We reopen house connections and clear roots, grout and steel from relined sewers, and we build our own field equipment.
We need a self-propelled pipe-cutting robot for 300 mm sewers, steered by camera from the van.

1. Volume: 60 a year. Build cost: at most €30,000 each, with no more than €15,000 of tooling.
2. It works in pipes that measure 285 to 305 mm inside. With the tool straight ahead it is at most 1,300 mm long over all fittings. It weighs at most 80 kg.
3. It covers 100 m in 12 minutes while pulling 300 N of umbilical.
4. The cutter gets at least 1.8 kW and bears 200 N from any side at any reach. Heavier cutters and extensions may add up to 1 kg.
5. It cuts a full circle in one sweep, and aims from straight ahead to square across the pipe.
6. Supplies from the van: air at 10 bar, 3 m³/min (free air), through our M22 x 1.5 coupling plug; 48 V DC, 350 W; tap water.
7. If a supply fails or the operator presses stop, powered motion ends and nothing keeps the robot wedged. It then stands a recovery pull of 2 kN.
8. Sealing is IP68, for sewage 2 m deep.
9. The operator sees the way ahead, the way back and the cutter. The view of the cutter can be cleaned in the pipe.
10. Our cutters screw onto M14 with a 22.2 mm pilot. Our lowering bridle has four claws, 84 mm apart across the robot and 64 mm along it, for 14 mm balls on 9 mm necks.
11. It cuts for three hours between services. Crews change cutters and wheels and top up fluids at the van with hand tools.

---

**What 200 N does at the end of an arm**

The supplies settle the cutter's drive first. The brief asks for 1.8 kW at the tool, and the electrical supply stops at 350 W, so the cutter runs on air. Electricity moves the wheels and the arm, because an arm on air cylinders would spring under a cut.

The hardest load is 200 N at full stretch. The cutter's face lies 561 mm ahead of the lift pivot, and the pivot 145 mm ahead of the front axle. A downward push there gives 200 x 0.706 = 141 N m about the front axle. I estimate the centre of mass of a 70 kg robot at 24 mm behind that axle with the arm out, which resists with only 70 x 9.81 x 0.024 = 16 N m. Ballast over the rear axle would have to be 125 / (9.81 x 0.33) = 39 kg, which breaks the mass limit. So the robot braces itself against the crown.

Two 32 mm pistons lift a saddle out of the lid. At 10 bar they push 2 x 804 N; less springs and seal drag I count on 1.25 kN. This acts 180 mm behind the front axle and gives 225 N m. The saddle meets the crown after about 55 mm in a 285 mm pipe and 81 mm in a 305 mm pipe, so the stroke is 85 mm. The cylinders hang almost to the floor, between the axles. They stand 13 mm off centre, which leaves the other side to the circuit boards. Springs pull the saddle down when the air valve falls open to vent.

**Grip where the weight is**

With the centre of mass so far forward, a driven rear axle alone would carry at most about 7% of the weight. I drive all the axles. Two axles 330 mm apart would leave 190 mm of open belly between 140 mm tyres, where a lump of grout can lodge. A third axle cuts that to 25 mm.

A 150 W motor with a 75:1 gearhead lies lengthwise and turns the rear axle through a 2:1 bevel pair. Spur gears of 50 teeth and idlers of 60, module 1.5, carry the drive forward; (75 + 90) / 2 = 82.5 mm is half the axle pitch, so no tensioner is needed as with a chain. The axles give 34 N m, or 34 / 0.065 = 523 N where the tyres touch the pipe, at 23 rpm. If only the front pair grips, a tooth carries 34 / 0.0375 = 0.9 kN, so the gears are case-hardened.

The chassis is stainless steel 304, which stands sewage and keeps weight behind the front axle. A billet would weigh 59 kg and lose 46 kg as chips from the inner room alone, so this one piece is sand-cast and then milled. Side walls are 12 mm thick and take the axle carriers. The tyres are vulcanised onto their hubs. The chassis pattern and the tyre mould are the main tooling; at 60 a year I machine most other metal pieces from bar, plate and billet.

**Turning the arm without slip rings**

Roll, lift and tilt aim the tool. Endless roll would need electrical slip rings in the shaft. One sweep needs only 360 degrees, so I allow 400. A fixed pin cannot allow more than a turn; a floating ring between two pins stops the shaft at 204 degrees each way. Air passes through a floating tube in the middle of the hollow shaft, and cable, coax and water tube wind round it in six loose turns.

The roll motor gives 30 N m. A 15:60 gear pair makes this about 115 N m. The wall of a 305 mm pipe is nowhere further than 170 mm from the roll axis, so a feed there asks 200 x 0.17 = 34 N m, and the arm's weight less than 42 more. The shaft is 45 mm outside and 32 mm inside. Feed and weight bend it with about 180 N m at the front bearing: 180,000 / 6,660 = 27 MPa. A matched pair of angular-contact bearings takes that moment.

Lift and tilt each use the same bought strain wave actuator, 50 N m and 70 N m peak, with brake and encoder. Mounted on the pivot, it would block the way for air and cables. I put both actuators inside the arm and gear them to the pivots, 37:15 for lift and 31:15 for tilt. Cables pass through the gear-side trunnion at the lift, and air through the opposite trunnion at both pivots. The arm is aluminium 6061, since its whole mass hangs ahead of the front axle.

Weight, with 1 kg added at the cutter, asks 42 N m of the lift, from my mass estimates. The 200 N feed adds 112 N m. Together that is 154 N m, against 110 rated and 155 peak, so full feed at full stretch can at best be held briefly, which misses the brief. The 70 mm actuators have only 72 to 76 mm between the arm's walls, so larger ones would need a deeper arm. Tilt needs 200 x 0.256 = 51 N m plus about 10 for weight, against 90 rated.

**The air motor**

A rotor of 37.2 mm with four vanes turns in a 43 mm liner, 2.8 mm off centre. One vane gives (24.3² - 18.6²) / 2 x 77.8 = 9.5 cm³ per radian, so 4.5 bar across it makes 4.3 N m. At 4,500 rpm that is 2.0 kW. At the full 10 bar it would swallow about 0.06 l x 4,500 x 11 = 3.0 m³/min, all that the compressor gives. A governor shuts the air at 5,400 rpm, since the load vanishes when the cutter breaks through.

The vanes need oil. A bowl of 27 ml feeds a wick in the air stream. Its filler neck seals in both lid and valve block, so the crew tops it up from the deck without opening the body.

**Keeping water out and the view clean**

Cords seal lid, belly plate and arm covers, and double-lipped seals close axles and roll shaft. The body is filled to 0.3 bar, more than 2 m of water presses, so a leak blows outward and shows on a pressure sensor. A pod on the lid looks forward and back. The cutter's camera sits in a drum on the arm, which turns its window past a water jet and a rubber blade.

Roll housing and head go onto the chassis first, then roll gear and belly plate. Idlers, axles and drives come in from above and from the sides, then valve block and boards. The arm is built up, hung on the head and closed. The lid comes down with its cylinders, and its leads are plugged in while it hangs above the carriage. A wheel comes off with one M8 screw behind a pull-out cap. A 6 mm key through the cutter's bore holds the spindle while a cutter is changed.

**Against the brief**

- Cost: not costed. Shared actuators and trunnions, bar and plate stock, and few moulds serve it, but build and tooling have yet to be priced against €30,000 and €15,000 before release.
- Bore: met. The robot passes 256 mm with the saddle down and braces up to 305 mm, where the saddle's springs are closed to 40 mm, tighter than I like for life; their fatigue stress has to be worked out before release.
- Length: met, 1,140 mm from carbide tips to tow eye, against 1,300. Mass: met, 70 kg against 80.
- Travel: met for speed (23 rpm x 0.4 m = 9.2 m/min against 8.3) and for drive force (523 N against 300). Grip on slime is to be tested. Braking is electrical only.
- Cutter power: 2.0 kW by calculation against 1.8, but without the friction of vanes and seals, which has to be worked out; power and air use are to be tested.
- 200 N: met against tipping, and for roll and tilt. The saddle's sideways grip on a slimy crown is to be tested. Missed for continuous lift at full stretch: 154 N m is only just within the 155 N m peak, on estimated masses, and an extension would exceed it. Lift needs a larger actuator, of more than 50 x 154 / 110 = 70 N m, in a deeper arm; what that heavier arm and an extension add has to be worked out. Gear play is about 4 mm at the cutter, by estimate.
- Full circle: met, 400 degrees.
- Square aim: missed in these pipes. The joint has 90 degrees, but tool and arm end need 256 + 42 = 298 mm of height, and the arm is 148 mm wide. From pivot to cutter face the tool must come well under 285 - 42 = 243 mm, with a shorter, wider motor. The arm must dip to make that room, so the tilt needs more than 90 degrees, and the arm a fork that clears the wider motor there; length, angles and power are still open.
- Supplies: the M22 x 1.5 plug and a water inlet are fitted. The 350 W are met while cutting, with 3 x 60 W of arm and roll motors, and while driving, with 150 W. All four motors at once would take 330 W before valves, cameras and losses, so the control drives the wheels only while roll, lift and tilt stand on their brakes.
- Stop and release: at a stop or a loss of 48 V, air or water the travel, roll, arm and camera motors lose power, the cutter's valve falls shut and the saddle's vents. The arm board's 12 V stays live for the picture, so the camera's 1 W drive gets it only while the arm's branch of the stop relay is live. A loss of air or water alone would leave the electric axes live, so two pressure switches lie in the line that holds the relay. One on the valve block opens below 7 bar, where the saddle still gives (2 x 804 x 0.7 - 358) x 0.18 = 138 N m against the 125 that it must, or 132 with 1 kg added at the cutter. That is too close on estimated masses, so the switch's pressure has to be set anew from weighed ones; that the cutter's full draw doesn't trip it is to be tested. The other sits in the van, ahead of the water tap, and opens below 1 bar. When the relay closes again, the control waits for a fresh command. Missed in one case: the arm's brakes can hold a tool that is caught in a connection. Lift and tilt need slip clutches that yield to the recovery pull but not to the cut. Room for these in the arm is yet to be found. The saddle's release in a dirty pipe is to be tested. Recovery: met, by an eye rated 230 kg, which is 2.26 kN against 2.
- IP68: to be tested under water. Views and cleaning: provided, with wiping to be tested.
- Cutter thread and bridle: met, with M14 and a 22.2 mm pilot, and four studs 84 by 64 mm apart with 14 mm balls on 9 mm necks.
- Service: hand tools suffice. The oil should last about four hours, to be tested. The rotor's rear bearing is the wearing point: I estimate 5,000 hours at rated torque but only 700 at the full 10 bar.

The model below still lacks the larger lift actuator, the shorter tool with its wider tilt and new fork, and the slip clutches of lift and tilt. All of them hold up its release, since each answers a need of the brief.

design.py (build123d, millimetres) builds the pieces and their assembly, and ends with product, the parts list, where each made piece names the folder of its shop programs. Its other words: bodies: what moves as one, the first standing still; joins: how the copies of a body hold; joints: a tree, each at 0 in the pose drawn; stops: copies that meet at the end of a range; couples: gears, screws, belts and cables; followers: pushed along until they touch; rolls: how it runs on the floor; springs: their two ends; cables: drawn only; order: each copy with the way it comes from, and how far; show: about six seconds of the product at work; along: threaded on before the wire is fixed; pushed: stays until it is moved on; yearly: how many are made in a year; spec: the ratings, loads, sizes and flows of such a product; drives: what moves each axis; tools: tool points with their payload. Part 1 of 5:

FILE: design.py
"""Six-wheeled sewer cutter robot. X across, Y along the pipe (the arm points to -Y), Z up; the origin lies on the floor under the front axle."""
import math
from collections import namedtuple
from itertools import chain

from build123d import *


X, Y, Z = Vector(1, 0, 0), Vector(0, 1, 0), Vector(0, 0, 1)
SIDES = (1, -1)
Form = namedtuple("Form", "module pressure backlash")  # of involute teeth; each gear is thinned by the backlash


def polar(radius, angle, about=(0, 0)):
    return about[0] + radius * math.cos(math.radians(angle)), about[1] + radius * math.sin(math.radians(angle))


def bolt_circle(d, count, start=0, about=(0, 0)):
    return [polar(d / 2, start + 360 * k / count, about) for k in range(count)]


def bearing_of(a, b):
    return math.degrees(math.atan2(b[1] - a[1], b[0] - a[0]))


def both_sides(*spots):
    return [(side * a, b) for side in SIDES for a, b in spots]


# ---------------------------------------------------------------- axes and pose
WHEEL_D, AXLE_PITCH = 140, 165
AXLE_Z = WHEEL_D / 2
AXLE_Y = [k * AXLE_PITCH for k in range(3)]
ROLL_Z, LIFT_Y, ARM_LENGTH, TOOL_LENGTH = 95, -145, 305, 256
LIFT_POSE, TILT_POSE, CAMERA_POSE = 23, 26, 15
ROLL_RANGE, LIFT_RANGE, TILT_RANGE, CAMERA_RANGE = (-200, 200), (-10, 80), (0, 90), (-20, 210)
RAIL_STROKE = 85  # the rail meets the crown of a 300 pipe at 74

# ---------------------------------------------------------------- carriage
HALF, FRONT, REAR = 70, -56, 386
BELLY_Z, FLOOR_Z, DECK_Z = 14, 22, 142
WALL, END_WALL, ROOM_R = 12, 10, 9.2
ROOM_HALF, ROOM_FRONT, ROOM_REAR = HALF - WALL, FRONT + END_WALL, REAR - END_WALL
MID_Y = (FRONT + REAR) / 2
BODY_CORD = (2 * ROOM_HALF + 4.8, ROOM_REAR - ROOM_FRONT + 4.8, ROOM_R + 2.4)
RIM_SCREW_X = 65
LID_SCREWS = both_sides(*[(RIM_SCREW_X, y) for y in (-40, 28, 128, 228, 324, 372)])
BELLY_SCREWS = both_sides(*[(RIM_SCREW_X, -45 + 84 * k) for k in range(6)])
RIM_DOWELS, RIM_DOWEL_DEPTH = [(RIM_SCREW_X - 0.5, -22), (0.5 - RIM_SCREW_X, 350)], 4.5
SLOT_PLAY, SLOT_RUN = 0.04, 1  # the slot for a second dowel is so much wider, and so much longer than wide
PAIR_PLAY = 0.03  # round holes that slip over a pair of pressed pins are reamed so much over
WAIST, WAIST_Z, WAIST_DEPTH = (289, 313), 131, 2.5
TOP_Z, SHOULDER_Z = 175, 153
NOSE_END, NOSE_SHOULDER_Z, CREST_HALF, CREST_END, CREST_Z = -17, 158, 25.5, -32, 182
LID_ROOM_HALF, CEILING_Z, VALVE_ROOM = 54, 156, (46, 320, 166)
GUARD_T, GUARD_Z = 3, (16, 124)
GUARD_SCREWS = [(y, z) for y in (FRONT + 9, AXLE_PITCH / 2, 1.5 * AXLE_PITCH, REAR - 9) for z in (50, 112)]
STUDS, STUD_Z, STUD_BALL, STUD_BALL_Z, STUD_NECK = both_sides((42, 16), (42, 80)), 168, 14, 11.5, 9
CLAW_ROOM, CLAW_RUN, STUD_SOCKET = 20, 14, (5, 4)  # the bridle's claw drops in ahead of a stud, and slides under its ball
FILL_VALVE = (62, 6, HALF + NOSE_SHOULDER_Z - 5 - 62)
POD_FRONT, POD_HALF, POD_TOP, POD_AXIS_Z, POD_LAMP_X = 345, 34, 197, 183.5, 24.5
POD_MID = (POD_FRONT + REAR) / 2
POD_SCREWS, POD_WAYS, POD_CORD = both_sides((13, POD_MID)), [(x, POD_MID) for x in (-POD_LAMP_X, 0, POD_LAMP_X)], (63, 20, 6)
CONNECTOR, TOW_EYE, TOW_SWITCH, RAIL_VENT, RELIEF_VALVE, WATER_INLET = (-28, 118), (0, 82), (0, 50), (28, 74), (-30, 42), (30, 36)  # in the rear wall

# ---------------------------------------------------------------- wheels and travel drive
WHEEL_X, TYRE_W, TYRE_FACE_D, TYRE_COLLAR_D, HUB_FACE_D, HUB_CAP_D = 97.5, 42, 84, 110, 78, 56
TREAD_PAIRS, TREAD_DEPTH, TREAD_INSIDE, DIAMOND_R = 14, 4.5, -9, 53
HUB_CORE_D, HUB_RIM_D, HUB_CORE, HUB_WEB, HUB_ENDS = 104, 84, (-14, 13), (-15, 6), (-20, 20.5)
AXLE_D, AXLE_END, AXLE_HEX = 20, 103, 17
CARRIER_D, CARRIER_FLANGE_D, CARRIER_SCREWS = 50, 72, bolt_circle(61, 4, 45)
TRAVEL_FORM = Form(1.5, 20, 0.1)
AXLE_TEETH, TRAVEL_IDLER_TEETH, TRAIN_X, AXLE_HUB_X, KEY_X = 50, 60, (47, 57), 37, 48
IDLER_Y = [y + AXLE_PITCH / 2 for y in AXLE_Y[:2]]
IDLER_SEAT_D, IDLER_HEAD_D, IDLER_HEAD_DEPTH = 16, 19, 2  # the idler pins' bore in the wall, and their sunk heads
BEVEL_MODULE, BEVEL_TEETH, BEVEL_FACE = 2, (16, 32), 11
TRAVEL_X, TRAVEL_FACE_Y, TRAVEL_BRACKET_Y, TRAVEL_FOOT, PINION_BEARING = -27, 283, (277, 296.5), (250, 40), (25, 37, 7)
TRAVEL_GEARHEAD, ROLL_GEARHEAD, GEARHEAD_SHAFT = (42, 28, 35, 4), (52, 32, 40, 5), 12  # outside, pilot, bolt circle and screws of planetary gearheads
SHELF_Z, SHELF_T = 108, 6
TRAVEL_FEET, BULKHEAD_FEET = [(TRAVEL_X + side * 16, y) for side in SIDES for y in (257, 287)], [(4, 32), (32, 32)]
TRAVEL_DOWELS, BULKHEAD_DOWELS = [(TRAVEL_X + side * 16, 272) for side in SIDES], [(6, 21), (32, 44)]
SHELF_SCREWS = [(-39, 289), (-23, 289), (-44, 32), (-26, 32)]

# ---------------------------------------------------------------- roll
FACE_Y, ROLL_TOP, ROLL_BOSS_D, ROLL_BOSS_Y, FLANK_HOLE_Z = -80, 137, 76, -94.5, 119
ROLL_BEARING, ROLL_SPACER, ROLL_SEAL = (45, 68, 12), 5, (50, 62, 7)
ROLL_SHOULDER_Y = FRONT - ROLL_SPACER - 2 * ROLL_BEARING[2]
ROLL_BORE, ROLL_FLANGE_D, ROLL_FLANGE_Y, ROLL_PILOT, ROLL_TAIL_Y = 32, 70, (-106.5, -100.5), 42, -15
ROLL_FLANGE_SCREWS, ROLL_FLANGE_DOWELS = bolt_circle(59, 6), bolt_circle(59, 2, 30)
ROLL_FORM, ROLL_TEETH, ROLL_GEAR_Y = Form(1.5, 25, 0.04), (15, 60), (-41, -26)
ROLL_RIM_Y, ROLL_RIM_BORE = (ROLL_GEAR_Y[0], -18), 76  # the toothed rim overhangs the lock nut, and leaves room for its socket
ROLL_PINION_ANGLE = 236
ROLL_PINION = polar(ROLL_FORM.module * sum(ROLL_TEETH) / 2, ROLL_PINION_ANGLE, (0, ROLL_Z))
MAGNET_Y, ROLL_PINION_Y, ROLL_PIN_Y, ROLL_FACE_Y = -59.5, (-54.5, 10), 4, 21.5
ROLL_SCREWS, ROLL_CORD = both_sides((43, 127), (44, 66)), (106, 106.5, 6, 80.25)
STOP_SWING, STOP_PIN_R, STOP_DRIVER_R, STOP_LUG = 37, 40.5, 34, 10
STOP_DRIVER_DEPTH = 11.8  # the driver's hole in the roll gear is blind, so that it cannot back out of the lug's way
STOP_PINS = [polar(STOP_PIN_R, 90 + side * (STOP_SWING + math.degrees(math.asin((STOP_LUG / 2 + 3) / STOP_PIN_R))), (0, ROLL_Z)) for side in SIDES]
BULKHEAD_X, BULKHEAD_Y, SENSOR_WAY, BULKHEAD_CLIP = (-56, 42), (15.5, 50), (18, 36), (14, 21)
SENSOR_D, SENSOR_H, SENSOR_SCREWS, SENSOR_POCKET = 28, 9, bolt_circle(21, 2, 90), 13.5
LAMP, LAMP_SCREWS = (53.5, 155), [(34, 170.5), (53, 169), (65.5, 146.5)]
LAMP_WAY, LAMP_WAY_D = (49.5, 152), 7  # the lamp's plug passes it
LEVEL_Z, LEVEL_SCREWS = 154, [(x, 177) for x in (-11, 0, 11)]

# ---------------------------------------------------------------- air and pressure rail
GALLERY, PORT, AIR_TUBE_D = 13, 16, 18  # ports M16 x 1.5
HOSE_X, GALLERY_Z, CROSS_GALLERY_Y, AIR_TUBE_Y = 29, 118, 33, (-121, 25.5)
PIPE, PIPE_D, PIPE_WALL, PIPE_SEAT = (43, 128), 16, 2.5, 10  # the air pipe lies 4 clear of the rail's cylinders and of the idlers' teeth
BLOCK_X, BLOCK_Y, BLOCK_Z = (12, 46), (276, ROOM_REAR), (96, 134)
OUTLET_SIDE, OUTLET_BACK, OUTLET_Z = 54, 311, (117, 140)  # the part of the valve block that holds air pipe and filler neck
ELBOW_X, ELBOW_Y, ELBOW_SCREWS = (19.5, 55), (17, 54), [(33, 21), (25, 45.5)]
OILER_Y, VALVE_PORTS_Y, PILOT_PORT_Y = 298, (326, 352), 358
FILLER, FILLER_LUG, NECK_D, NECK_SEAT, PLUG_THREAD = (35.5, OILER_Y), 20, 13, 6.5, (2.5, 9)
BLOCK_SCREWS, VALVE_SCREWS, PILOT_SCREWS = [(18, 102), (40, 102)], [(17.5, 339), (40.5, 339)], [(335, 108), (365, 108)]
AIR_SWITCH_Z, AIR_SWITCH_LENGTH = 129, 18  # it lies above the rail valve, and feels the air ahead of the cutter valve
RAIL_Y, RAIL_T, RAIL_TABS, RAIL_TAB_Z, RAIL_TAB_T = (40, 287), 4.5, (61, 251), 146, 3.5
RAIL_SEAT_Z = TOP_Z - RAIL_T - 0.5
SHOE_X, SHOE_Y = 60.5, (103, 237)
CYLINDERS, CYLINDER_D, CYLINDER_BORE, ROD_D = [(13, 122), (13, 237)], 36, 32, 20
CYLINDER_Z, PISTON_Z, SPRING_TOP, CYLINDER_PORT = 23, (31, 38), 159, (17.4, 27.5)  # the port's face from the axis, and its height
GUIDE_D, GUIDE_SEAT, GUIDE_LEDGE_Z, GUIDE_RING_Z = 26, (35, 32), 167.5, 162
ROD_SEAL, ROD_SEAL_Z, ROD_WIPER, ROD_WIPER_Z = (19.7, 2.6), 160.5, (ROD_D, 28, 4), 165.3
ROD_GROUND = ROD_D - 0.08  # before its hard chrome
CYLINDER_SCREWS = bolt_circle(47, 4, 45)
SPRING_D, SPRING_WIRE, SPRING_COILS, SPRING_FREE = 31, 2.1, 13, 194  # 46 N with the rail down, 100 N with it up

# ---------------------------------------------------------------- boards
DRIVE_BOARD, POWER_BOARD, ARM_BOARD, BOARD_T, STANDOFF = (100, 50), (66, 46), (40, 56), 1.6, 6
DRIVE_HOLES, POWER_HOLES, ARM_HOLES = [both_sides((a / 2 - 4, b / 2 - 4), (a / 2 - 4, 4 - b / 2)) for a, b in (DRIVE_BOARD, POWER_BOARD, ARM_BOARD)]
SHELF_X, SHELF_Y = (-57, -6), (24, 295)  # the cylinders and their tubes come down beside it
DRIVE_BOARD_AT, POWER_BOARD_AT, VIDEO_AT, ARM_BOARD_AT = (-31, 165), (-31, 250), (-40, 70), (155.5, -7)
VIDEO_SCREWS = [(VIDEO_AT[0], VIDEO_AT[1] + side * 18) for side in SIDES]
LAMP_BOARD_D, LAMP_BOARD_DEPTH, LAMP_LEAD_R = 17.6, 7.6, 6.4
DRIVE_PLUGS = {"in": (33, 20), "motor": (13, 20), "coil 1": (-16, 20), "coil 2": (-25, 20), "coil 3": (-34, 20),
               "command": (34, -20), "switch": (23.5, -20), "sensor": (1.5, -20), "lamp 1": (-9, -20), "lamp 2": (-17, -20), "video": (-31, -20)}
POWER_PLUGS = {"supply": (19.5, 16), "stop": (18, -18), "travel": (-19.5, 16), "carriage": (-16, -18), "arm": (2, -18)}
ARM_PLUGS = {"in": (0, 21), "lift": (-11, 3), "tilt": (11, 3), "camera": (-6, -24), "servo": (5, -24)}

# ---------------------------------------------------------------- arm: X along it, Y up, Z across; the gears lie toward +Z, the air toward -Z
ROOT_R, TIP_R, ARM_HALF, COVER_T, FORK_HALF = 48, 42, 74, 10, 37.7
SEAM = ARM_HALF - COVER_T
FORK_ENDS, FORK_R = (38.5, ARM_LENGTH - 38), 6.2
TAPER = math.degrees(math.asin((ROOT_R - TIP_R) / ARM_LENGTH))
RECESS_R, PANEL, RECESS_DEPTH = (37, 26), (80, 225, 19), 1.2
RIM, WEB, CHEEK, COVER_ROOM, FORK_WALL = 8, 5, 49.5, 70.5, 5
SCREW_INSET, COVER_COUNTERBORE, COVER_DOWEL_X, COVER_DOWEL_DEPTH = 3.5, 6, (34, 274), 7.2
COVER_CORD, COVER_RIM = 6.9, 8.8  # from the arm's outline to the cord's middle, and to the cover's room
WEB_WAYS, WEB_WAY_D = [(145, 27), (165, 27)], 14
HUB_HALF, HEAD_R, WASHER_D, WASHER_T = 36, 36, 63, 1.5
TRUNNION_D, TRUNNION_Z, TRUNNION_BORE = 35, (30, 50), 14
TRUNNION_SCREWS, TRUNNION_DOWELS = bolt_circle(25, 4, 45), bolt_circle(25, 4)
AIR_SCREWS, AIR_FLAT, AIR_PORT_Z = bolt_circle(48, 4, 45), 27, 10.2
PIVOT_BEARING, PIVOT_SEAL, PIVOT_SEAL_BORE = (35, 62, 9), (34.6, 2.6), 39.6
PIVOT_BEARING_Z = CHEEK - PIVOT_BEARING[2]
AIR_BEARING, AIR_SEAL, AIR_NOSE_D = (25, 37, 7), (28, 37, 4), 20
HEAD_CABLE_Z, HEAD_CABLE_D = 15, 9
SKID_Y, SKID_Z, SKID_HALF, SKID_FOOT = (-160, -98), 25, 29, (45, 7)
SKID_SCREWS = [(-14, side * 16) for side in SIDES]
ARM_FORM, LIFT_TEETH, TILT_TEETH, IDLER_TEETH, PINION_TEETH = Form(2, 25, 0.04), 37, 31, 23, 15
IDLER_AT, IDLER_PIN = polar(ARM_FORM.module * (IDLER_TEETH + PINION_TEETH) / 2, 193), (12, 35)
ACTUATOR_D, ACTUATOR_LENGTH, ACTUATOR_PILOT, ACTUATOR_SCREWS = 70, 78, 46, bolt_circle(58, 6, 43)  # a strain wave actuator of size 17
ACTUATOR_Z, OUTPUT_D, PINION_HEX, HEX_DEPTH, NEEDLE_BEARING = 31.5, 38, 17, 14, (22, 30, 16)
OUTPUT_Z = ACTUATOR_Z + 1
BRACKET_X, BRACKET_HALF, BRACKET_CLIP = (-46.8, 38), 34.3, (33, 14)
BRACKET_SCREWS, BRACKET_DOWELS, BRACKET_DOWEL_DEPTH = both_sides((31, 27.5), (31, -27.5)), [(-41, side * 16) for side in SIDES], 8.5
CAMERA_X, CAMERA_UP, DRUM_R, DRUM_HALF, POST_Z = 120, 17, 16, 20, 20.3
WINDOW_T, WINDOW_END, CAMERA_MODULE, CAMERA_FACE, LEAD_ROOM = 1, 13, (16, 14), 12, (12, 8, 7)  # behind the module: bore, depth and the slot's width
POST_HALF, POST_ENDS, POST_WAYS, POST_WAY_D = DRUM_R + 1.7, (39.5, 62), (31, 53.5), 8
POST_SCREWS, POST_SCREW_UP, WIPER_SCREWS, NOZZLE = (both_sides((12.5, -25)), both_sides((12.5, 42))), 11.5, (7, 32.5), (26, 0, -36)
WIPER_BLADE, WIPER_UP = (34, 14.5, 2), 3.8  # its upper 7 mm stand free of the bar, and bend 0.3 on the drum

# ---------------------------------------------------------------- air motor and cutter: Z along the spindle from the tilt pivot
CRADLE_HALF, CRADLE_TOP, CRADLE_EDGE, CRADLE_R = 35, 38, -1, 30
BARREL_D, BARREL_END, FLANGE_T, FLANGE_SCREWS = 68, 191, 5, both_sides((29, 29), (29, -29))
MOTOR_BORE, STACK_D, PORT_FLAT, STACK, MOTOR_DOWEL = 60, 59.92, 24.3, (35, 51, 129, 136), (0, 25)
DISC_SPRING, SHIM_T = (28.5, 56, 1.5, 2.1), 0.5  # bore, outside, thickness and fitted height
LINER_BORE, ROTOR_D, VANES, VANE_T, VANE_H, SLOT_R = 43, 37.2, 4, 4, 13.3, 5.1
LINER_AXIS, LINER_LEAD_IN, ROTOR_POSE = polar(2.8, 300), 0.6, -15
VANE_SPRING_D, VANE_SPRING_WIRE, VANE_SPRING_COILS, VANE_SPRING_FREE = 2.8, 0.3, 12, 17.3
FRONT_BEARING, FRONT_BEARING_Z, REAR_BEARING = (17, 40, 17.5), 155, (10, 22, 13)
NECK_SEAL, NECK_SEAL_Z, BLEED = (24, 35, 7), 147, (8, 2.5)
GOVERNOR_ROOM, GOVERNOR_SEAT_Z, GOVERNOR_LIFT, GOVERNOR_STEM = 22, 13, 3.5, 8
ROTOR_SOCKET = (6, 6)  # across flats, and deep
REAR_JOURNAL = REAR_BEARING[0] + 0.01  # m5
NOSE_THREAD, NOSE_LAND, NOSE_END_Z, EXHAUST_THREAD, EXHAUST_X = 48, 186, 203, 30, 19
TOOL_THREAD, TOOL_PILOT, TOOL_PILOT_DEPTH = 14, 22.2, 4  # M14 and the 22.2 arbor, as on angle grinders
COLLAR_SPIGOT = TOOL_PILOT - 0.07
CUTTER_Z, CUTTER_TEETH, CUTTER_POSE = TOOL_LENGTH - 40, 8, 10
CUTTER_TIERS, TOOTH_BACK = [(0, 3, 35), (3, 18, 32), (18, 33, 29), (33, 40, 28)], 2  # from, to, flank from the axis; the tip lies so much further along the flank
GULLET_R, CUTTER_FACE_D = 4.3, 72
BLADE_W, BLADE_T, BLADE_OVER, BLADE_REACH = 14.8, 5, 2, 15  # the edge stands so far beyond its tooth, and beyond its screw
TIP_SIDES, TIP_RELIEF, BRAZE_GAP = (-2.5, 1.5), 0.5, 0.05  # a face tip's back and front, from the radius that it lies on
TIP_LIP = 29.3  # the lip between a tip's slot and the gullet is cut back to this radius, where it is 1 thick
FACE_TIP = [(28.5, 33), (28.5, 41.5), (36.5, 41.5), (43, 36.5), (43, 33)]  # radius and height: ahead of the face's steel, and out to the short blades
CENTRE_TIP, CENTRE_TOOTH = [(17.5, 33), (26, 41.5), *FACE_TIP[2:]], 5  # one tip runs on down the dish, and cuts the core back


# ================================================================ features
Step = namedtuple("Step", "kind d depth pitch", defaults=[0])
PITCH = {2.5: 0.45, 3: 0.5, 4: 0.7, 5: 0.8, 6: 1, 8: 1.25, 10: 1.5, 14: 2}
CLEARANCE = {3: 3.4, 4: 4.5, 5: 5.5, 6: 6.6, 8: 9}
SUB, TIGHT = Mode.SUBTRACT, 0.02  # holes that grip a dowel or a bearing's ring are this much under size
K5, SLIDING = 0.01, 0.02  # and a journal that grips a bearing's ring is this much over; one that floats in it, this much under
CORD_SUNK, RING_SUNK = 0.775, 0.575  # the middle of a 2 mm and a 1.5 mm cord, under the joint face
RING_LEAD, RING_LEAD_ANGLE, LIP_LEAD_ANGLE = 0.7, 30, 20  # lead-ins: a bore's for an O-ring, and a shaft's for a lip
PORT_LEAD, X_RING_LEAD = 0.4, 0.25  # short lead-ins, for rings that lie just under the mouth
M3_COUNTERBORE = 6.5  # DIN 974


def through(d, depth):
    return [Step("through", d, depth)]


def blind(d, depth):
    return [Step("blind", d, depth)]


def counterbore(d, depth):
    return [Step("counterbore", d, depth)]


def flat_bottom(d, depth):
    return [Step("flat", d, depth)]


def ring_recess(bore):
    """For an O-ring of 1.5 cord that seals a joint face round a hole."""
    return counterbore(bore + 3, 1.15)


def seat(d, depth):
    """Bored H7, with a lead-in."""
    return [Step("seat", d, depth)]


def lead_in(d, width=RING_LEAD):
    return [Step("lead", d, width)]


def ring_port(d, depth):
    """For an O-ring that lies in a plug's thread relief."""
    return lead_in(d, PORT_LEAD) + counterbore(d, depth)


def ring_seat(d, depth):
    """Bored H7, with a lead-in that squeezes an O-ring without shaving it."""
    return lead_in(d) + seat(d, depth)


def countersunk(screw, depth):
    return [Step("countersink", 2.24 * screw, (2.24 * screw - CLEARANCE[screw]) / 2), *through(CLEARANCE[screw], depth)]


def tapped(d, depth, pitch=None, open_end=False):
    pitch = pitch or PITCH[d]
    return [Step("tap", d, depth, pitch)] + ([] if open_end else blind(round(d - pitch + 0.01, 1), depth + 2 * pitch))


def reamed(d, depth, open_end=False):
    return [Step("ream", d, depth)] + ([] if open_end else blind(round(d - 0.2, 1), depth + 0.8))


def at_x(x, spots):
    return [(x, y, z) for y, z in spots]


def at_y(y, spots):
    return [(x, y, z) for x, z in spots]


def at_z(z, spots):
    return [(x, y, z) for x, y in spots]


def shifted(spots, by):
    return [(a + by[0], b + by[1]) for a, b in spots]


def facing(point, way, x=None):
    return Plane(point, x_dir=x, z_dir=way).location


def all_facing(points, way, frame=Location()):
    return [frame * facing(point, way) for point in points]


def spun(rim):
    """A solid turned about Z from (radius, z) corners."""
    rim = [p for p, before in zip(rim, rim[-1:] + rim) if math.dist(p, before) > 1e-6]
    return Solid.revolve(Face(Wire.make_polygon([(r, 0, z) for r, z in rim])), 360, Axis.Z)


def drill(points, way, *steps, above=0):
    """Stepped holes that enter at the points, from the side that way points to."""
    rim, level = [(0, above)], above
    for step in chain(*steps):
        r = step.d / 2
        if step.kind == "lead":
            rim.append((r + step.depth, level))
            level -= step.depth / math.tan(math.radians(RING_LEAD_ANGLE))
            rim.append((r, level))
            continue
        if step.kind == "countersink":
            rim += [(r, level), (r - step.depth, -step.depth)]
        elif step.kind == "seat" and level == 0:
            rim += [(r + 0.5, 0), (r, -0.5), (r, -step.depth)]
        else:
            rim += [(r, level), (r, -step.depth)]
        level = -step.depth
    rim.append((0, level - 0.3 * step.d * (step.kind == "blind")))
    with Locations(*all_facing(points, way)):
        add(spun(rim), mode=SUB)


def outline_of(corners):
    """(diameter, z) corners as (radius, z); a third number chamfers that corner."""
    points, rim = [Vector(c[0] / 2, c[1]) for c in corners], []
    for k, (corner, p) in enumerate(zip(corners, points)):
        ends = [p + (q - p).normalized() * corner[2] for q in (points[k - 1], points[(k + 1) % len(points)])] if len(corner) > 2 else [p]
        rim += [(e.X, e.Y) for e in ends]
    return rim


def turned(*corners):
    add(spun(outline_of(corners)))


def groove(d, z, inward=True, depth=1.2, width=2):
    """The corners of a seal groove from z on, for an outline that rises on the outside and falls in the bore."""
    floor = d - 2 * depth if inward else d + 2 * depth
    corners = [(d, z), (floor, z), (floor, z + width), (d, z + width)]
    return corners if inward else corners[::-1]


def lip_lead(d, end_d, z, way=1, angle=LIP_LEAD_ANGLE):
    """The corners of the cone that leads a lip onto a land of d, which ends at z toward way; for an outline that rises."""
    return [(d, z - way * (d - end_d) / 2 / math.tan(math.radians(angle))), (end_d, z)][::way]


def block(xs, ys, zs, mode=Mode.ADD):
    with Locations((sum(xs) / 2, sum(ys) / 2, sum(zs) / 2)):
        Box(*[abs(b - a) for a, b in (xs, ys, zs)], mode=mode)


def pocket(xs, ys, zs, r, plane=Plane.XY, mode=SUB):
    with BuildSketch(plane.offset(zs[0])) as sketch:
        with Locations((sum(xs) / 2, sum(ys) / 2)):
            RectangleRounded(abs(xs[1] - xs[0]), abs(ys[1] - ys[0]), r)
    extrude(sketch.sketch, amount=zs[1] - zs[0], mode=mode)


def along_y(section, ys, mode=Mode.ADD):
    add(Solid.extrude(Face(Wire.make_polygon(at_y(ys[0], section))), Y * (ys[1] - ys[0])), mode=mode)


def mirrored(half):
    return half + [(-a, b) for a, b in half[::-1]]


def cord_groove(plane, size):
    """For a 2 mm cord round a rounded rectangle, sunk into the plane."""
    w, h, r = size[:3]
    with BuildSketch(plane) as sketch:
        RectangleRounded(w + 2.6, h + 2.6, r + 1.3)
        RectangleRounded(w - 2.6, h - 2.6, r - 1.3, mode=SUB)
    extrude(sketch.sketch, amount=-1.55, mode=SUB)


def face_groove(plane, bore):
    """For an O-ring of 1.5 cord, sunk into the plane."""
    with BuildSketch(plane) as sketch:
        Circle(bore / 2 + 1.85)
        Circle(bore / 2 - 0.35, mode=SUB)
    extrude(sketch.sketch, amount=-1.15, mode=SUB)


def half_tooth(form, teeth, r):
    """Half the angle of an involute tooth at radius r, in degrees."""
    pitch_r, pressure = form.module * teeth / 2, math.radians(form.pressure)
    roll = math.acos(min(pitch_r * math.cos(pressure) / r, 1))
    return math.degrees(math.pi / 2 / teeth - form.backlash / 2 / pitch_r + math.tan(pressure) - pressure - math.tan(roll) + roll)


def tooth_gap(form, teeth):
    """The room between two involute teeth, on the X axis."""
    module, pitch_r = form.module, form.module * teeth / 2
    foot = max(pitch_r - module, pitch_r * math.cos(math.radians(form.pressure)))
    flank = [polar(r, 180 / teeth - half_tooth(form, teeth, r)) for r in (foot, pitch_r, pitch_r + 1.1 * module)]
    other = [(x, -y) for x, y in flank]
    with BuildSketch() as gap:
        with BuildLine():
            ThreePointArc(*flank)
            Polyline(flank[-1], (pitch_r + 1.5 * module, 0), other[-1])
            ThreePointArc(*other)
            ThreePointArc(other[0], (pitch_r - 1.25 * module, 0), flank[0])
        make_face()
    return gap.face()


def cut_teeth(form, teeth, zs):
    """Teeth about Z, of which one points along X."""
    tool = Solid.extrude(tooth_gap(form, teeth).moved(Location((0, 0, zs[0]), 180 / teeth)), Z * (zs[1] - zs[0]))
    with PolarLocations(0, teeth):
        add(tool, mode=SUB)


def tip_d(form, teeth):
    return form.module * (teeth + 2)


def meshing(angle, teeth, toward, other_teeth):
    """How a gear stands that lies in the direction toward from one standing at angle."""
    return toward + 180 + ((toward - angle) * teeth + 180) / other_teeth


def keyway(width, reach, zs):
    block((0, reach), (-width / 2, width / 2), zs, SUB)


def hex_hole(flats, zs):
    with BuildSketch(Plane.XY.offset(zs[0])) as sketch:
        RegularPolygon(flats / 2, 6, major_radius=False)
    extrude(sketch.sketch, amount=zs[1] - zs[0], mode=SUB)


def hex_end(flats, zs):
    with BuildSketch(Plane.XY.offset(zs[0])) as sketch:
        Circle(flats)
        RegularPolygon(flats / 2, 6, major_radius=False, mode=SUB)
    extrude(sketch.sketch, amount=zs[1] - zs[0], mode=SUB)


def key_seat(z, length, width, floor, angle=0):
    with BuildSketch(Plane.YZ.rotated((0, 0, angle)).offset(floor)) as sketch:
        with Locations((0, z)):
            SlotOverall(length, width, rotation=90)
    extrude(sketch.sketch, amount=15, mode=SUB)


def dowel_slot(dowels, z, way, d, depth):
    """For the second of two dowels. It points at the first, so that it clocks the piece however their distance scatters."""
    first, second = dowels
    with BuildSketch(Plane.XY.offset(z)) as sketch:
        with Locations(second):
            SlotCenterToCenter(SLOT_RUN, d + SLOT_PLAY, rotation=bearing_of(second, first))
    extrude(sketch.sketch, amount=depth, dir=-way, mode=SUB)


def rounded_corners(points, radii):
    with BuildSketch() as sketch:
        Polygon(*points, align=None)
        for point, r in zip(points, radii):
            if r:
                fillet(sketch.vertices().sort_by_distance(Vector(point))[0], r)
    return sketch.sketch


def claw_slots(studs, floor):
    with BuildSketch(Plane.XY.offset(floor)) as sketch:
        with Locations(*shifted(studs, (0, -CLAW_RUN / 2))):
            SlotCenterToCenter(CLAW_RUN, CLAW_ROOM, rotation=90)
    extrude(sketch.sketch, amount=TOP_Z - floor, mode=SUB)


# ================================================================ carriage
def make_chassis():
    with BuildPart() as part:
        block((-HALF, HALF), (FRONT, REAR), (FLOOR_Z, DECK_Z))
        pocket((-ROOM_HALF, ROOM_HALF), (ROOM_FRONT, ROOM_REAR), (FLOOR_Z, DECK_Z), ROOM_R)
        for z, way, screws in ((DECK_Z, Z, LID_SCREWS), (FLOOR_Z, -Z, BELLY_SCREWS)):
            cord_groove(Plane((0, MID_Y, z), x_dir=X, z_dir=way), BODY_CORD)
            drill(at_z(z, screws), way, tapped(4, 9.5))
            drill(at_z(z, RIM_DOWELS), way, reamed(4 - TIGHT, 8))
        for side in SIDES:
            pocket((side * (HALF - WAIST_DEPTH), side * (HALF + 5)), WAIST, (WAIST_Z, DECK_Z), 2.2)
            axles = [(y, AXLE_Z) for y in AXLE_Y]
            drill(at_x(side * HALF, axles), side * X, seat(CARRIER_D, WALL))
            drill(at_x(side * HALF, [s for axle in axles for s in shifted(CARRIER_SCREWS, axle)] + GUARD_SCREWS), side * X, tapped(4, 8.2))
        drill(at_x(HALF, [(y, AXLE_Z) for y in IDLER_Y]), X, counterbore(IDLER_HEAD_D + 0.5, IDLER_HEAD_DEPTH), lead_in(IDLER_SEAT_D), reamed(IDLER_SEAT_D, WALL, True))
        drill(at_y(FRONT, [(0, ROLL_Z)]), -Y, through(50, END_WALL))
        drill(at_y(FRONT, [ROLL_PINION]), -Y, reamed(12, END_WALL, True))
        drill(at_y(FRONT, STOP_PINS), -Y, reamed(6 + PAIR_PLAY, END_WALL, True))
        drill(at_y(FRONT, ROLL_SCREWS + [SENSOR_WAY]), -Y, through(6.6, END_WALL))
        drill(at_y(REAR, [(HOSE_X, GALLERY_Z)]), Y, through(22.5, END_WALL))
        drill(at_y(REAR, BLOCK_SCREWS), Y, through(5.5, END_WALL))
        drill(at_y(REAR, [CONNECTOR]), Y, tapped(24, END_WALL, 1.5, True))
        drill(at_y(REAR, [TOW_SWITCH, RELIEF_VALVE]), Y, tapped(PORT, END_WALL, 1.5, True))
        drill(at_y(REAR, [RAIL_VENT, WATER_INLET]), Y, tapped(10, END_WALL, 1, True))
        drill(at_y(REAR, [TOW_EYE]), Y, tapped(10, END_WALL, open_end=True))
    return part.part


def make_belly_plate():
    thick = FLOOR_Z - BELLY_Z
    with BuildPart() as part:
        block((-HALF, HALF), (FRONT, REAR), (BELLY_Z, FLOOR_Z))
        drill(at_z(BELLY_Z, BELLY_SCREWS), -Z, countersunk(4, thick))
        drill(at_z(BELLY_Z, TRAVEL_FEET + BULKHEAD_FEET), -Z, countersunk(5, thick))
        drill(at_z(FLOOR_Z, RIM_DOWELS[:1]), Z, reamed(4, RIM_DOWEL_DEPTH))
        dowel_slot(RIM_DOWELS, FLOOR_Z, Z, 4, RIM_DOWEL_DEPTH)
        drill(at_z(FLOOR_Z, TRAVEL_DOWELS + BULKHEAD_DOWELS), Z, reamed(5 + PAIR_PLAY, thick, True))
    return part.part


def roof(shoulder, top):
    """The section of the lid: upright sides, and shoulders at 45 degrees."""
    return mirrored([(HALF, DECK_Z), (HALF, shoulder), (HALF - (top - shoulder), top)])


SLOPE = Vector(1, 0, 1).normalized()
RAIL_INSIDE_X = HALF - RAIL_T * math.sqrt(2)


def make_lid():
    ledge, seat_x = SHOULDER_Z - 2, RAIL_INSIDE_X + 1.2
    with BuildSketch(Plane.XY.offset(DECK_Z)) as room:  # a lug stands out into it, and takes the oiler's filler neck
        with Locations((0, MID_Y)):
            RectangleRounded(2 * LID_ROOM_HALF, ROOM_REAR - ROOM_FRONT, ROOM_R)
        SlotCenterPoint((LID_ROOM_HALF, OILER_Y), FILLER, FILLER_LUG, mode=SUB)
        fillet([v for v in room.vertices() if v.X > LID_ROOM_HALF - 1 and abs(v.Y - OILER_Y) < FILLER_LUG], 8.2)
    with BuildPart() as part:
        along_y(roof(NOSE_SHOULDER_Z, TOP_Z), (FRONT, NOSE_END))
        along_y(roof(SHOULDER_Z, TOP_Z), (NOSE_END, RAIL_Y[0] - 1))
        along_y(mirrored([(HALF, DECK_Z), (HALF, ledge - (HALF - seat_x)), (seat_x - (RAIL_SEAT_Z - ledge), RAIL_SEAT_Z)]), (RAIL_Y[0] - 1, WAIST[1]))
        block((-HALF, HALF), (RAIL_TABS[0] + 9, RAIL_TABS[1] - 9), (DECK_Z, ledge))
        along_y(roof(SHOULDER_Z, TOP_Z), (WAIST[1], REAR))
        block((-CREST_HALF, CREST_HALF), (FRONT, CREST_END), (TOP_Z, CREST_Z))
        for side in SIDES:
            for ys in ((RAIL_Y[0] - 1, RAIL_TABS[0] + 9), (RAIL_TABS[1] - 9, WAIST[1])):
                pocket((side * (HALF - RAIL_TAB_T - 0.5), side * (HALF + 5)), ys, (RAIL_TAB_Z - 0.5, ledge), 4.2)
            pocket((side * (HALF - WAIST_DEPTH), side * (HALF + 5)), WAIST, (DECK_Z, ledge), 2.2)
            drill(at_y(FRONT, [(side * x, z) for x, z in LAMP_SCREWS]), -Y, tapped(3, 7.5))
            drill([(side * LAMP_WAY[0], FRONT, LAMP_WAY[1])], -Y, through(LAMP_WAY_D, 20))
        extrude(room.sketch, amount=CEILING_Z - DECK_Z, dir=Z, mode=SUB)
        pocket((-VALVE_ROOM[0], VALVE_ROOM[0]), (VALVE_ROOM[1], ROOM_REAR), (CEILING_Z, VALVE_ROOM[2]), ROOM_R)
        drill(at_y(FRONT, LEVEL_SCREWS), -Y, tapped(3, 7.5))
        drill(at_z(DECK_Z + 4.5, LID_SCREWS), Z, counterbore(7.6, 0), through(4.5, 4.5), above=TOP_Z - DECK_Z - 4.5)
        drill(at_z(DECK_Z, RIM_DOWELS[:1]), -Z, reamed(4, RIM_DOWEL_DEPTH))
        dowel_slot(RIM_DOWELS, DECK_Z, -Z, 4, RIM_DOWEL_DEPTH)
        claw_slots(STUDS, STUD_Z)
        drill(at_z(STUD_Z, STUDS), Z, ring_port(8.6, 2.3), tapped(8, STUD_Z - CEILING_Z, open_end=True))
        drill(at_z(CEILING_Z, CYLINDERS), -Z, ring_seat(GUIDE_SEAT[0], GUIDE_LEDGE_Z - CEILING_Z), seat(GUIDE_SEAT[1], RAIL_SEAT_Z - CEILING_Z))
        drill(at_z(CEILING_Z, [s for c in CYLINDERS for s in shifted(CYLINDER_SCREWS, c)]), -Z, tapped(4, 9.2))
        drill(at_z(RAIL_SEAT_Z, [FILLER]), Z, ring_port(PORT + 0.2, 2.4), tapped(PORT, PLUG_THREAD[1] + 2, 1.5, True), flat_bottom(14.5, PLUG_THREAD[1] + 5.5), ring_seat(NECK_D, RAIL_SEAT_Z - DECK_Z))
        drill([FILL_VALVE], SLOPE, tapped(10, 9, 1, True), through(9, 19))
        cord_groove(Plane((0, POD_MID, TOP_Z)), POD_CORD)
        drill(at_z(TOP_Z, POD_SCREWS), Z, through(4.5, TOP_Z - VALVE_ROOM[2]))
        drill(at_z(TOP_Z, POD_WAYS), Z, through(8, TOP_Z - VALVE_ROOM[2]))
    return part.part


def make_pressure_rail():
    skirt, under = HALF - RAIL_TAB_T, TOP_Z - RAIL_T
    drop = SHOULDER_Z - RAIL_TAB_Z
    with BuildPart() as part:
        along_y(mirrored([(HALF, RAIL_TAB_Z), (HALF, SHOULDER_Z + 0.5), (HALF - (TOP_Z - SHOULDER_Z - 0.5), TOP_Z)]), RAIL_Y)
        along_y(mirrored([(skirt, RAIL_TAB_Z), (skirt, SHOULDER_Z), (RAIL_INSIDE_X, SHOULDER_Z), (RAIL_INSIDE_X - (under - SHOULDER_Z), under)]), RAIL_Y, SUB)
        with BuildSketch(Plane.YZ):  # the skirt is cut away between its two tabs
            Polygon((RAIL_TABS[0], RAIL_TAB_Z), (RAIL_TABS[1], RAIL_TAB_Z), (RAIL_TABS[1] - drop, SHOULDER_Z), (RAIL_TABS[0] + drop, SHOULDER_Z), align=None)
        extrude(amount=HALF, both=True, mode=SUB)
        block((-HALF, HALF), (RAIL_Y[0], RAIL_Y[0] + 2), (RAIL_TAB_Z, SHOULDER_Z), SUB)
        drill(at_z(TOP_Z, CYLINDERS), Z, countersunk(5, RAIL_T))
        claw_slots([s for s in STUDS if s[1] > RAIL_Y[0]], RAIL_TAB_Z)
        for side in SIDES:
            drill([(side * SHOE_X, y, SHOULDER_Z + 0.5 + HALF - SHOE_X) for y in SHOE_Y], Vector(side, 0, 1).normalized(), tapped(6, RAIL_T + 0.5, open_end=True))
    return part.part


def make_side_guard():
    """Flat: X along the robot, Y up."""
    with BuildPart() as part:
        with BuildSketch():
            with Locations((MID_Y, sum(GUARD_Z) / 2)):
                RectangleRounded(REAR - FRONT, GUARD_Z[1] - GUARD_Z[0], 4)
            with Locations(*[(y, AXLE_Z) for y in AXLE_Y]):
                Circle(CARRIER_FLANGE_D / 2 + 0.5, mode=SUB)
            with Locations(*GUARD_SCREWS):
                Circle(2.25, mode=SUB)
        extrude(amount=GUARD_T)
    return part.part


def make_lifting_stud():
    """A ball head for the lowering bridle, driven by a hexagon key and set with locking compound; an O-ring in its thread relief seals it in the lid."""
    (flats, depth), top = STUD_SOCKET, STUD_BALL_Z + STUD_BALL / 2
    with BuildPart() as part:
        turned((0, -11), (8, -11, 0.8), (8, -2.5), (6.2, -2.5), (6.2, 0), (14, 0), (14, 1.5), (STUD_NECK, 1.5), (STUD_NECK, STUD_BALL_Z), (0, STUD_BALL_Z))
        with Locations((0, 0, STUD_BALL_Z)):
            Sphere(STUD_BALL / 2)
        drill([(0, 0, top)], Z, blind(flats - 0.1, depth + 1.5))
        hex_hole(flats, (top - depth, top))
    return part.part


def make_pod():
    camera, lamps = [(0, POD_AXIS_Z)], both_sides((POD_LAMP_X, POD_AXIS_Z))
    with BuildPart() as part:
        with BuildSketch(Plane.XZ.offset(-REAR)) as section:
            with BuildLine():
                Polyline(*mirrored([(-POD_HALF, POD_TOP - 6), (-POD_HALF, TOP_Z + 4), (-POD_HALF - 3, TOP_Z + 1), (-POD_HALF - 3, TOP_Z)]))
                ThreePointArc((POD_HALF, POD_TOP - 6), (0, POD_TOP), (-POD_HALF, POD_TOP - 6))
            make_face()
            fillet(section.vertices().group_by(Axis.Y)[-1], 7)
            fillet(section.vertices().group_by(Axis.Y)[2], 6.5)  # its flanks blend into the deck
        extrude(amount=REAR - POD_FRONT)
        drill(at_y(POD_FRONT, camera), -Y, seat(14, 13), through(6, POD_MID - POD_FRONT))
        drill(at_y(POD_FRONT, lamps), -Y, seat(11.5, 13), through(6, POD_MID - POD_FRONT))
        drill(at_y(REAR, camera), Y, seat(14, 13), through(6, REAR - POD_MID))  # reversing camera
        drill(at_z(TOP_Z, POD_WAYS), -Z, flat_bottom(10, 13))
        drill(at_z(TOP_Z, POD_SCREWS), -Z, tapped(4, 8.2))
    return part.part


def lamp_housing(side):
    inner, foot, top = CREST_HALF + 1, ROLL_TOP + 0.5, TOP_Z + 0.5
    corners = [(inner, foot), (HALF, foot), (HALF, NOSE_SHOULDER_Z), (HALF - (top - NOSE_SHOULDER_Z), top), (inner, top)]
    section = rounded_corners([(side * x, z) for x, z in corners][::side], [1, 1, 8, 8, 2][::side])
    with BuildPart() as part:
        extrude(Plane.XZ.offset(-FRONT) * section, amount=FRONT - FACE_Y, dir=-Y)
        drill([(side * LAMP[0], FACE_Y, LAMP[1])], -Y, counterbore(20, 2.5), counterbore(18, LAMP_BOARD_DEPTH))
        drill([(side * LAMP_WAY[0], FRONT, LAMP_WAY[1])], Y, ring_recess(LAMP_WAY_D + 1), through(LAMP_WAY_D, FRONT - FACE_Y - LAMP_BOARD_DEPTH))
        drill(at_y(FACE_Y, [(side * x, z) for x, z in LAMP_SCREWS]), -Y, counterbore(M3_COUNTERBORE, 5.5), through(3.4, FRONT - FACE_Y))
    return part.part


def make_right_lamp_housing():
    return lamp_housing(1)


def make_left_lamp_housing():
    return lamp_housing(-1)


def make_level_housing():
    with BuildPart() as part:
        pocket((-CREST_HALF, CREST_HALF), (ROLL_TOP + 0.5, CREST_Z), (-FRONT, -FACE_Y), 2, Plane.XZ, Mode.ADD)
        drill([(0, FACE_Y, LEVEL_Z)], -Y, counterbore(22.1, 8))
        drill(at_y(FACE_Y, LEVEL_SCREWS), -Y, counterbore(M3_COUNTERBORE, 5.5), through(3.4, FRONT - FACE_Y))
    return part.part


# ================================================================ wheels and travel drive
def axle(keys):
    with BuildPart() as part:
        turned((0, -AXLE_END), (AXLE_D, -AXLE_END, 1), (AXLE_D, AXLE_END, 1), (0, AXLE_END))
        for side in SIDES:
            hex_end(AXLE_HEX - 0.06, sorted((side * (WHEEL_X + HUB_WEB[0]), side * AXLE_END)))
            drill([(0, 0, side * AXLE_END)], side * Z, tapped(8, 20))
        for z in keys:
            key_seat(z, 16, 6, AXLE_D / 2 - 3.5)  # DIN 6885
    return part.part


def make_axle():
    return axle([KEY_X])


def make_drive_axle():
    return axle([KEY_X, -KEY_X])


def make_bearing_carrier():
    """Z = 0 lies on the chassis."""
    with BuildPart() as part:
        turned((42 - TIGHT, -WALL, 0.5), (CARRIER_D - 0.03, -WALL, 0.8), *groove(CARRIER_D - 0.03, -7), (CARRIER_D - 0.03, 0), (CARRIER_FLANGE_D, 0), (CARRIER_FLANGE_D, 6, 0.5),
               (46, 6), (46, 10, 1), (21, 10), (21, 7.5), (35, 7.5), (35, 0, 0.5), (42 - TIGHT, 0))
        drill(at_z(6, CARRIER_SCREWS), Z, through(4.5, 6))
    return part.part


def make_axle_gear():
    """Z is measured from the middle of the axle."""
    tip = tip_d(TRAVEL_FORM, AXLE_TEETH)
    with BuildPart() as part:
        turned((AXLE_D, AXLE_HUB_X, 0.5), (34, AXLE_HUB_X, 0.5), (34, TRAIN_X[0]), (tip, TRAIN_X[0]), (tip, TRAIN_X[1]), (26.5, TRAIN_X[1]), (26.5, ROOM_HALF), (AXLE_D, ROOM_HALF, 0.5))
        cut_teeth(TRAVEL_FORM, AXLE_TEETH, TRAIN_X)
        keyway(6, AXLE_D / 2 + 2.8, (AXLE_HUB_X, ROOM_HALF))
        drill([(0, 17, AXLE_HUB_X + 5)], Y, tapped(5, 8, open_end=True))
    return part.part


def idler(form, teeth, bore, width):
    with BuildPart() as part:
        turned((bore, 0, 0.4), (tip_d(form, teeth), 0), (tip_d(form, teeth), width), (bore, width, 0.4))
        cut_teeth(form, teeth, (0, width))
    return part.part


def make_travel_idler():
    return idler(TRAVEL_FORM, TRAVEL_IDLER_TEETH, 12, TRAIN_X[1] - TRAIN_X[0])


CLIP_X, PIN_RING_X = TRAIN_X[0] - 2, HALF - WALL / 2

def make_idler_pin():
    """It goes in from outside, under the side guard, and seals in the wall; the idler runs between its shoulder and a shim behind an E-clip."""
    shank, shoulder, head = IDLER_SEAT_D - 0.04, TRAIN_X[1] + 0.2, HALF - IDLER_HEAD_DEPTH
    with BuildPart() as part:
        turned((0, CLIP_X - 2), (10, CLIP_X - 2, 0.5), *groove(10, CLIP_X - 0.05, depth=1, width=1.1), (10, shoulder), (shank, shoulder, 0.3), *groove(shank, PIN_RING_X - 1, depth=1.18),
               (shank, head), (IDLER_HEAD_D, head), (IDLER_HEAD_D, HALF - 0.2, 0.3), (0, HALF - 0.2))
    return part.part


def make_wheel_hub():
    (inner, outer), (core_in, core_out), (web_in, web_out) = HUB_ENDS, HUB_CORE, HUB_WEB
    with BuildPart() as part:
        turned((AXLE_HEX, web_in), (75, web_in), (75, inner, 0.5), (HUB_RIM_D, inner), (HUB_RIM_D, core_in), (HUB_CORE_D, core_in, 2), (HUB_CORE_D, core_out, 2), (HUB_FACE_D, core_out),
               (HUB_FACE_D, outer), (HUB_CAP_D, outer, 0.8), (HUB_CAP_D, web_out), (AXLE_HEX, web_out))
        hex_hole(AXLE_HEX, HUB_WEB)
    return part.part


def make_hub_cap():
    """An O-ring keeps it in the hub, so that it pulls out for a change of wheels."""
    top, d = HUB_ENDS[1] - 1.5, HUB_CAP_D - 0.12
    with BuildPart() as part:
        turned((0, top - 2.5), (d - 6, top - 2.5), (d - 6, HUB_WEB[1]), (d, HUB_WEB[1], 0.6), *groove(d, HUB_WEB[1] + 3, depth=1.14), (d, top, 0.4), (0, top))
        drill([(0, -18, top)], Z, through(3, 2.5))  # for the puller
    return part.part


def make_tyre():
    """Domed toward +Z, the outside, to suit the pipe's wall."""
    radius, half, floor = WHEEL_D / 2, TYRE_W / 2, WHEEL_D / 2 - TREAD_DEPTH
    with BuildSketch() as pair:  # a long groove that ends in a diamond, and a short one
        with Locations((DIAMOND_R, 0)):
            Polygon((-8, 0), (0, -6.5), (8, 0), (0, 6.5), align=None)
            Polygon((-4, 0), (0, -3.2), (4, 0), (0, 3.2), align=None, mode=SUB)
        Polygon((DIAMOND_R + 6, -1.2), (radius + 1, -2.8), (radius + 1, 2.8), (DIAMOND_R + 6, 1.2), align=None)
        Polygon((floor + 0.5, -1.8), (radius + 1, -2.8), (radius + 1, 2.8), (floor + 0.5, 1.8), align=None, rotation=180 / TREAD_PAIRS)
    with BuildPart() as gaps:  # down to the carcass
        with BuildSketch(Plane.XY.offset(TREAD_INSIDE - 1)):
            with PolarLocations(0, TREAD_PAIRS, 120 / TREAD_PAIRS):
                add(pair.sketch)
        extrude(amount=TYRE_W)
        add(spun([(0, -half), (floor, -half), (floor, 4), (DIAMOND_R + 9, 12), (DIAMOND_R - 9, half - 2), (0, half - 2)]), mode=SUB)
    with BuildPart() as part:
        with BuildSketch(Plane.XZ):
            with BuildLine():
                Polyline((TYRE_FACE_D / 2, half), (0, half), (0, -half), (TYRE_COLLAR_D / 2, -half), (TYRE_COLLAR_D / 2, TREAD_INSIDE), (radius - 2, TREAD_INSIDE), (radius, TREAD_INSIDE + 2), (radius, 0))
                shoulder = TangentArc((radius, 0), (radius - 8, half - 6.5), tangent=(0, 1))
                TangentArc(shoulder @ 1, (TYRE_FACE_D / 2, half), tangent=shoulder % 1)
            make_face()
        revolve(axis=Axis.Z)
        add(hub_room(), mode=SUB)
        add(gaps.part, mode=SUB)
    return part.part


def hub_room():
    core_in, core_out = HUB_CORE
    return spun(outline_of([(0, -TYRE_W / 2), (HUB_RIM_D, -TYRE_W / 2), (HUB_RIM_D, core_in), (HUB_CORE_D, core_in, 2), (HUB_CORE_D, core_out, 2), (HUB_FACE_D, core_out), (HUB_FACE_D, TYRE_W / 2), (0, TYRE_W / 2)]))


def foot_holes(screws, dowels):
    """Screws and dowels come through the belly plate, and an O-ring seals round each."""
    drill(at_z(FLOOR_Z, screws), -Z, ring_recess(6), tapped(5, 13.5))
    drill(at_z(FLOOR_Z, dowels), -Z, ring_recess(6), reamed(5 - TIGHT, 10.2))


def make_travel_bracket():
    """The bevel pinion runs in a bearing of its own, which keeps the teeth's push off the gearhead's shaft. It is pressed onto the pinion first, and its outer ring is pushed into the H7 seat by hand."""
    (front, back), xs, centre, (_, outside, width) = TRAVEL_BRACKET_Y, (TRAVEL_X - 26, TRAVEL_X + 26), (TRAVEL_X, AXLE_Z), PINION_BEARING
    gearhead, pilot, circle, _ = TRAVEL_GEARHEAD
    with BuildPart() as part:
        block(xs, TRAVEL_BRACKET_Y, (FLOOR_Z, SHELF_Z))
        block(xs, (TRAVEL_FOOT[0], front), (FLOOR_Z, TRAVEL_FOOT[1]))
        drill(at_y(front, [centre]), -Y, counterbore(gearhead + 0.6, TRAVEL_FACE_Y - front))
        drill(at_y(back, [centre]), Y, seat(outside, width), counterbore(31, width + 0.5), seat(pilot, back - TRAVEL_FACE_Y))
        drill(at_y(back, bolt_circle(circle, 4, 45, centre)), Y, counterbore(8.2, back - TRAVEL_FACE_Y - 4), through(4.5, back - TRAVEL_FACE_Y))
        foot_holes(TRAVEL_FEET, TRAVEL_DOWELS)
        drill(at_z(SHELF_Z, SHELF_SCREWS[:2]), Z, tapped(4, 9.2))
    return part.part


# ================================================================ roll
def make_roll_housing():
    bore, depth = ROLL_BEARING[1], FRONT - ROLL_SHOULDER_Y
    with BuildPart() as part:
        along_y(mirrored([(HALF - 7, BELLY_Z), (HALF, BELLY_Z + 7), (HALF, ROLL_TOP)]), (FACE_Y, FRONT))
        with BuildSketch(Plane.XZ.offset(-FACE_Y)):
            with Locations((0, ROLL_Z)):
                Circle(ROLL_BOSS_D / 2)
        extrude(amount=FACE_Y - ROLL_BOSS_Y)
        with BuildSketch(Plane.XZ.offset(-FRONT)):  # a groove along each flank
            with Locations(*both_sides((HALF + 1.2, 107))):
                Circle(3.3)
        extrude(amount=FRONT - FACE_Y, mode=SUB)
        for side in SIDES:  # above it a blind hole for accessories
            drill([(side * HALF, (FACE_Y + FRONT) / 2, FLANK_HOLE_Z)], side * X, tapped(6, 9))
        drill([(0, FRONT, ROLL_Z)], Y, seat(bore, depth), counterbore(58, FRONT - ROLL_BOSS_Y - ROLL_SEAL[2]))
        drill([(0, ROLL_BOSS_Y, ROLL_Z)], -Y, seat(ROLL_SEAL[1], ROLL_SEAL[2]))
        cord_groove(Plane((0, FRONT, ROLL_CORD[3]), x_dir=X, z_dir=Y), ROLL_CORD)
        drill(at_y(FRONT, ROLL_SCREWS), Y, tapped(6, 11.5))
        drill(at_y(FRONT, STOP_PINS), Y, reamed(6 - TIGHT, 9.5))
        with BuildSketch(Plane.XZ.offset(-FRONT)):  # the roll sensor and its lead
            with Locations(ROLL_PINION):
                Circle(SENSOR_D / 2 + 0.5)
            SlotCenterPoint([(a + b) / 2 for a, b in zip(ROLL_PINION, SENSOR_WAY)], SENSOR_WAY, 7)
        extrude(amount=SENSOR_POCKET, mode=SUB)
        drill(at_y(FRONT - SENSOR_POCKET, shifted(SENSOR_SCREWS, ROLL_PINION)), Y, tapped(3, 6))
    return part.part


def make_roll_shaft():
    """Z is the robot's Y."""
    (face, back), journal, seal = ROLL_FLANGE_Y, ROLL_BEARING[0], ROLL_SEAL[0]
    shoulder, thread = ROLL_SHOULDER_Y, ROLL_GEAR_Y[1]
    with BuildPart() as part:
        turned((ROLL_BORE + 6, face - 2.8), (ROLL_PILOT - 0.03, face - 2.8, 0.5), (ROLL_PILOT - 0.03, face), (ROLL_FLANGE_D, face), (ROLL_FLANGE_D, back, 0.5), (seal, back), *lip_lead(seal, seal - 2, shoulder), (journal, shoulder),
               *groove(journal, thread - 2, width=3.15), (journal, ROLL_TAIL_Y, 1), (ROLL_BORE, ROLL_TAIL_Y, 1), (ROLL_BORE, face + 8), (ROLL_BORE + 6, face + 2))
        key_seat(sum(ROLL_GEAR_Y) / 2, thread - ROLL_GEAR_Y[0] + 8, 8, journal / 2 - 3)  # a low key, DIN 6885-3, bears over the gear's whole width
        drill(at_z(face, ROLL_FLANGE_SCREWS), -Z, through(5.5, back - face))
        drill(at_z(face, ROLL_FLANGE_DOWELS[:1]), -Z, reamed(5, back - face, True))
        dowel_slot(ROLL_FLANGE_DOWELS, face, -Z, 5, back - face)
    return part.part


def sleeve(bore, outside, length, edge=0.3):
    with BuildPart() as part:
        turned((bore, 0, edge), (outside, 0, edge), (outside, length, edge), (bore, length, edge))
    return part.part


def make_inner_spacer():
    return sleeve(ROLL_BEARING[0] + 0.1, 49, ROLL_GEAR_Y[0] - FRONT + ROLL_SPACER)


def make_outer_spacer():
    """The chassis clamps the bearings' outer rings through it."""
    return sleeve(60, ROLL_BEARING[1] - 0.1, ROLL_SPACER)


ROLL_GEAR_BORE = ROLL_BEARING[0] + 0.05


def make_roll_gear():
    (front, back), rim, tip, bore = ROLL_GEAR_Y, ROLL_RIM_Y[1], tip_d(ROLL_FORM, ROLL_TEETH[1]), ROLL_GEAR_BORE
    with BuildPart() as part:
        turned((bore, front, 0.5), (tip, front), (tip, rim), (ROLL_RIM_BORE, rim, 0.5), (ROLL_RIM_BORE, back, 1), (bore, back, 0.5))
        cut_teeth(ROLL_FORM, ROLL_TEETH[1], ROLL_RIM_Y)
        keyway(8, bore / 2 + 2.3, ROLL_GEAR_Y)
        drill([(-STOP_DRIVER_R, 0, front)], -Z, reamed(5 - TIGHT, STOP_DRIVER_DEPTH))
    return part.part


def make_roll_pinion():
    """Its nose runs in the chassis. Its short socket and the cross pin swivel on the gearhead's shaft, so that the two need not be exactly in line."""
    (nose, end), teeth, tip = ROLL_PINION_Y, (ROLL_RIM_Y[0] - 1, ROLL_RIM_Y[1] + 1), tip_d(ROLL_FORM, ROLL_TEETH[0])
    with BuildPart() as part:
        turned((0, nose + 4.5), (5.1, nose + 4.5), (5.1, nose), (10, nose, 0.5), (10, teeth[0]), (tip, teeth[0]), (tip, teeth[1]), (16, teeth[1]), (16, -8), (20, -6), (20, end, 0.5), (0, end))
        drill([(0, 0, end)], Z, reamed(GEARHEAD_SHAFT, 13))
        cut_teeth(ROLL_FORM, ROLL_TEETH[0], teeth)
        drill([(10, 0, ROLL_PIN_Y)], X, reamed(4.03, 20, True))
    return part.part


def make_magnet_holder():
    """Brass, so that no steel lies round the sensor's magnet or close behind it."""
    nose = ROLL_PINION_Y[0]
    with BuildPart() as part:
        turned((0, MAGNET_Y + 3), (6.1, MAGNET_Y + 3), (6.1, MAGNET_Y), (9.5, MAGNET_Y, 0.3), (9.5, nose), (5.05, nose), (5.05, nose + 4, 0.4), (0, nose + 4))
    return part.part


def make_stop_ring():
    """The roll gear's driver carries its lug on to a stop pin, 204 degrees each way."""
    with BuildPart() as part:
        with BuildSketch() as sketch:
            Circle(STOP_DRIVER_R - 3.2)
            with Locations(((STOP_PIN_R + 3) / 2, 0)):
                Rectangle(STOP_PIN_R + 3, STOP_LUG)
            Circle(24.75, mode=SUB)
        extrude(amount=4)
    return part.part
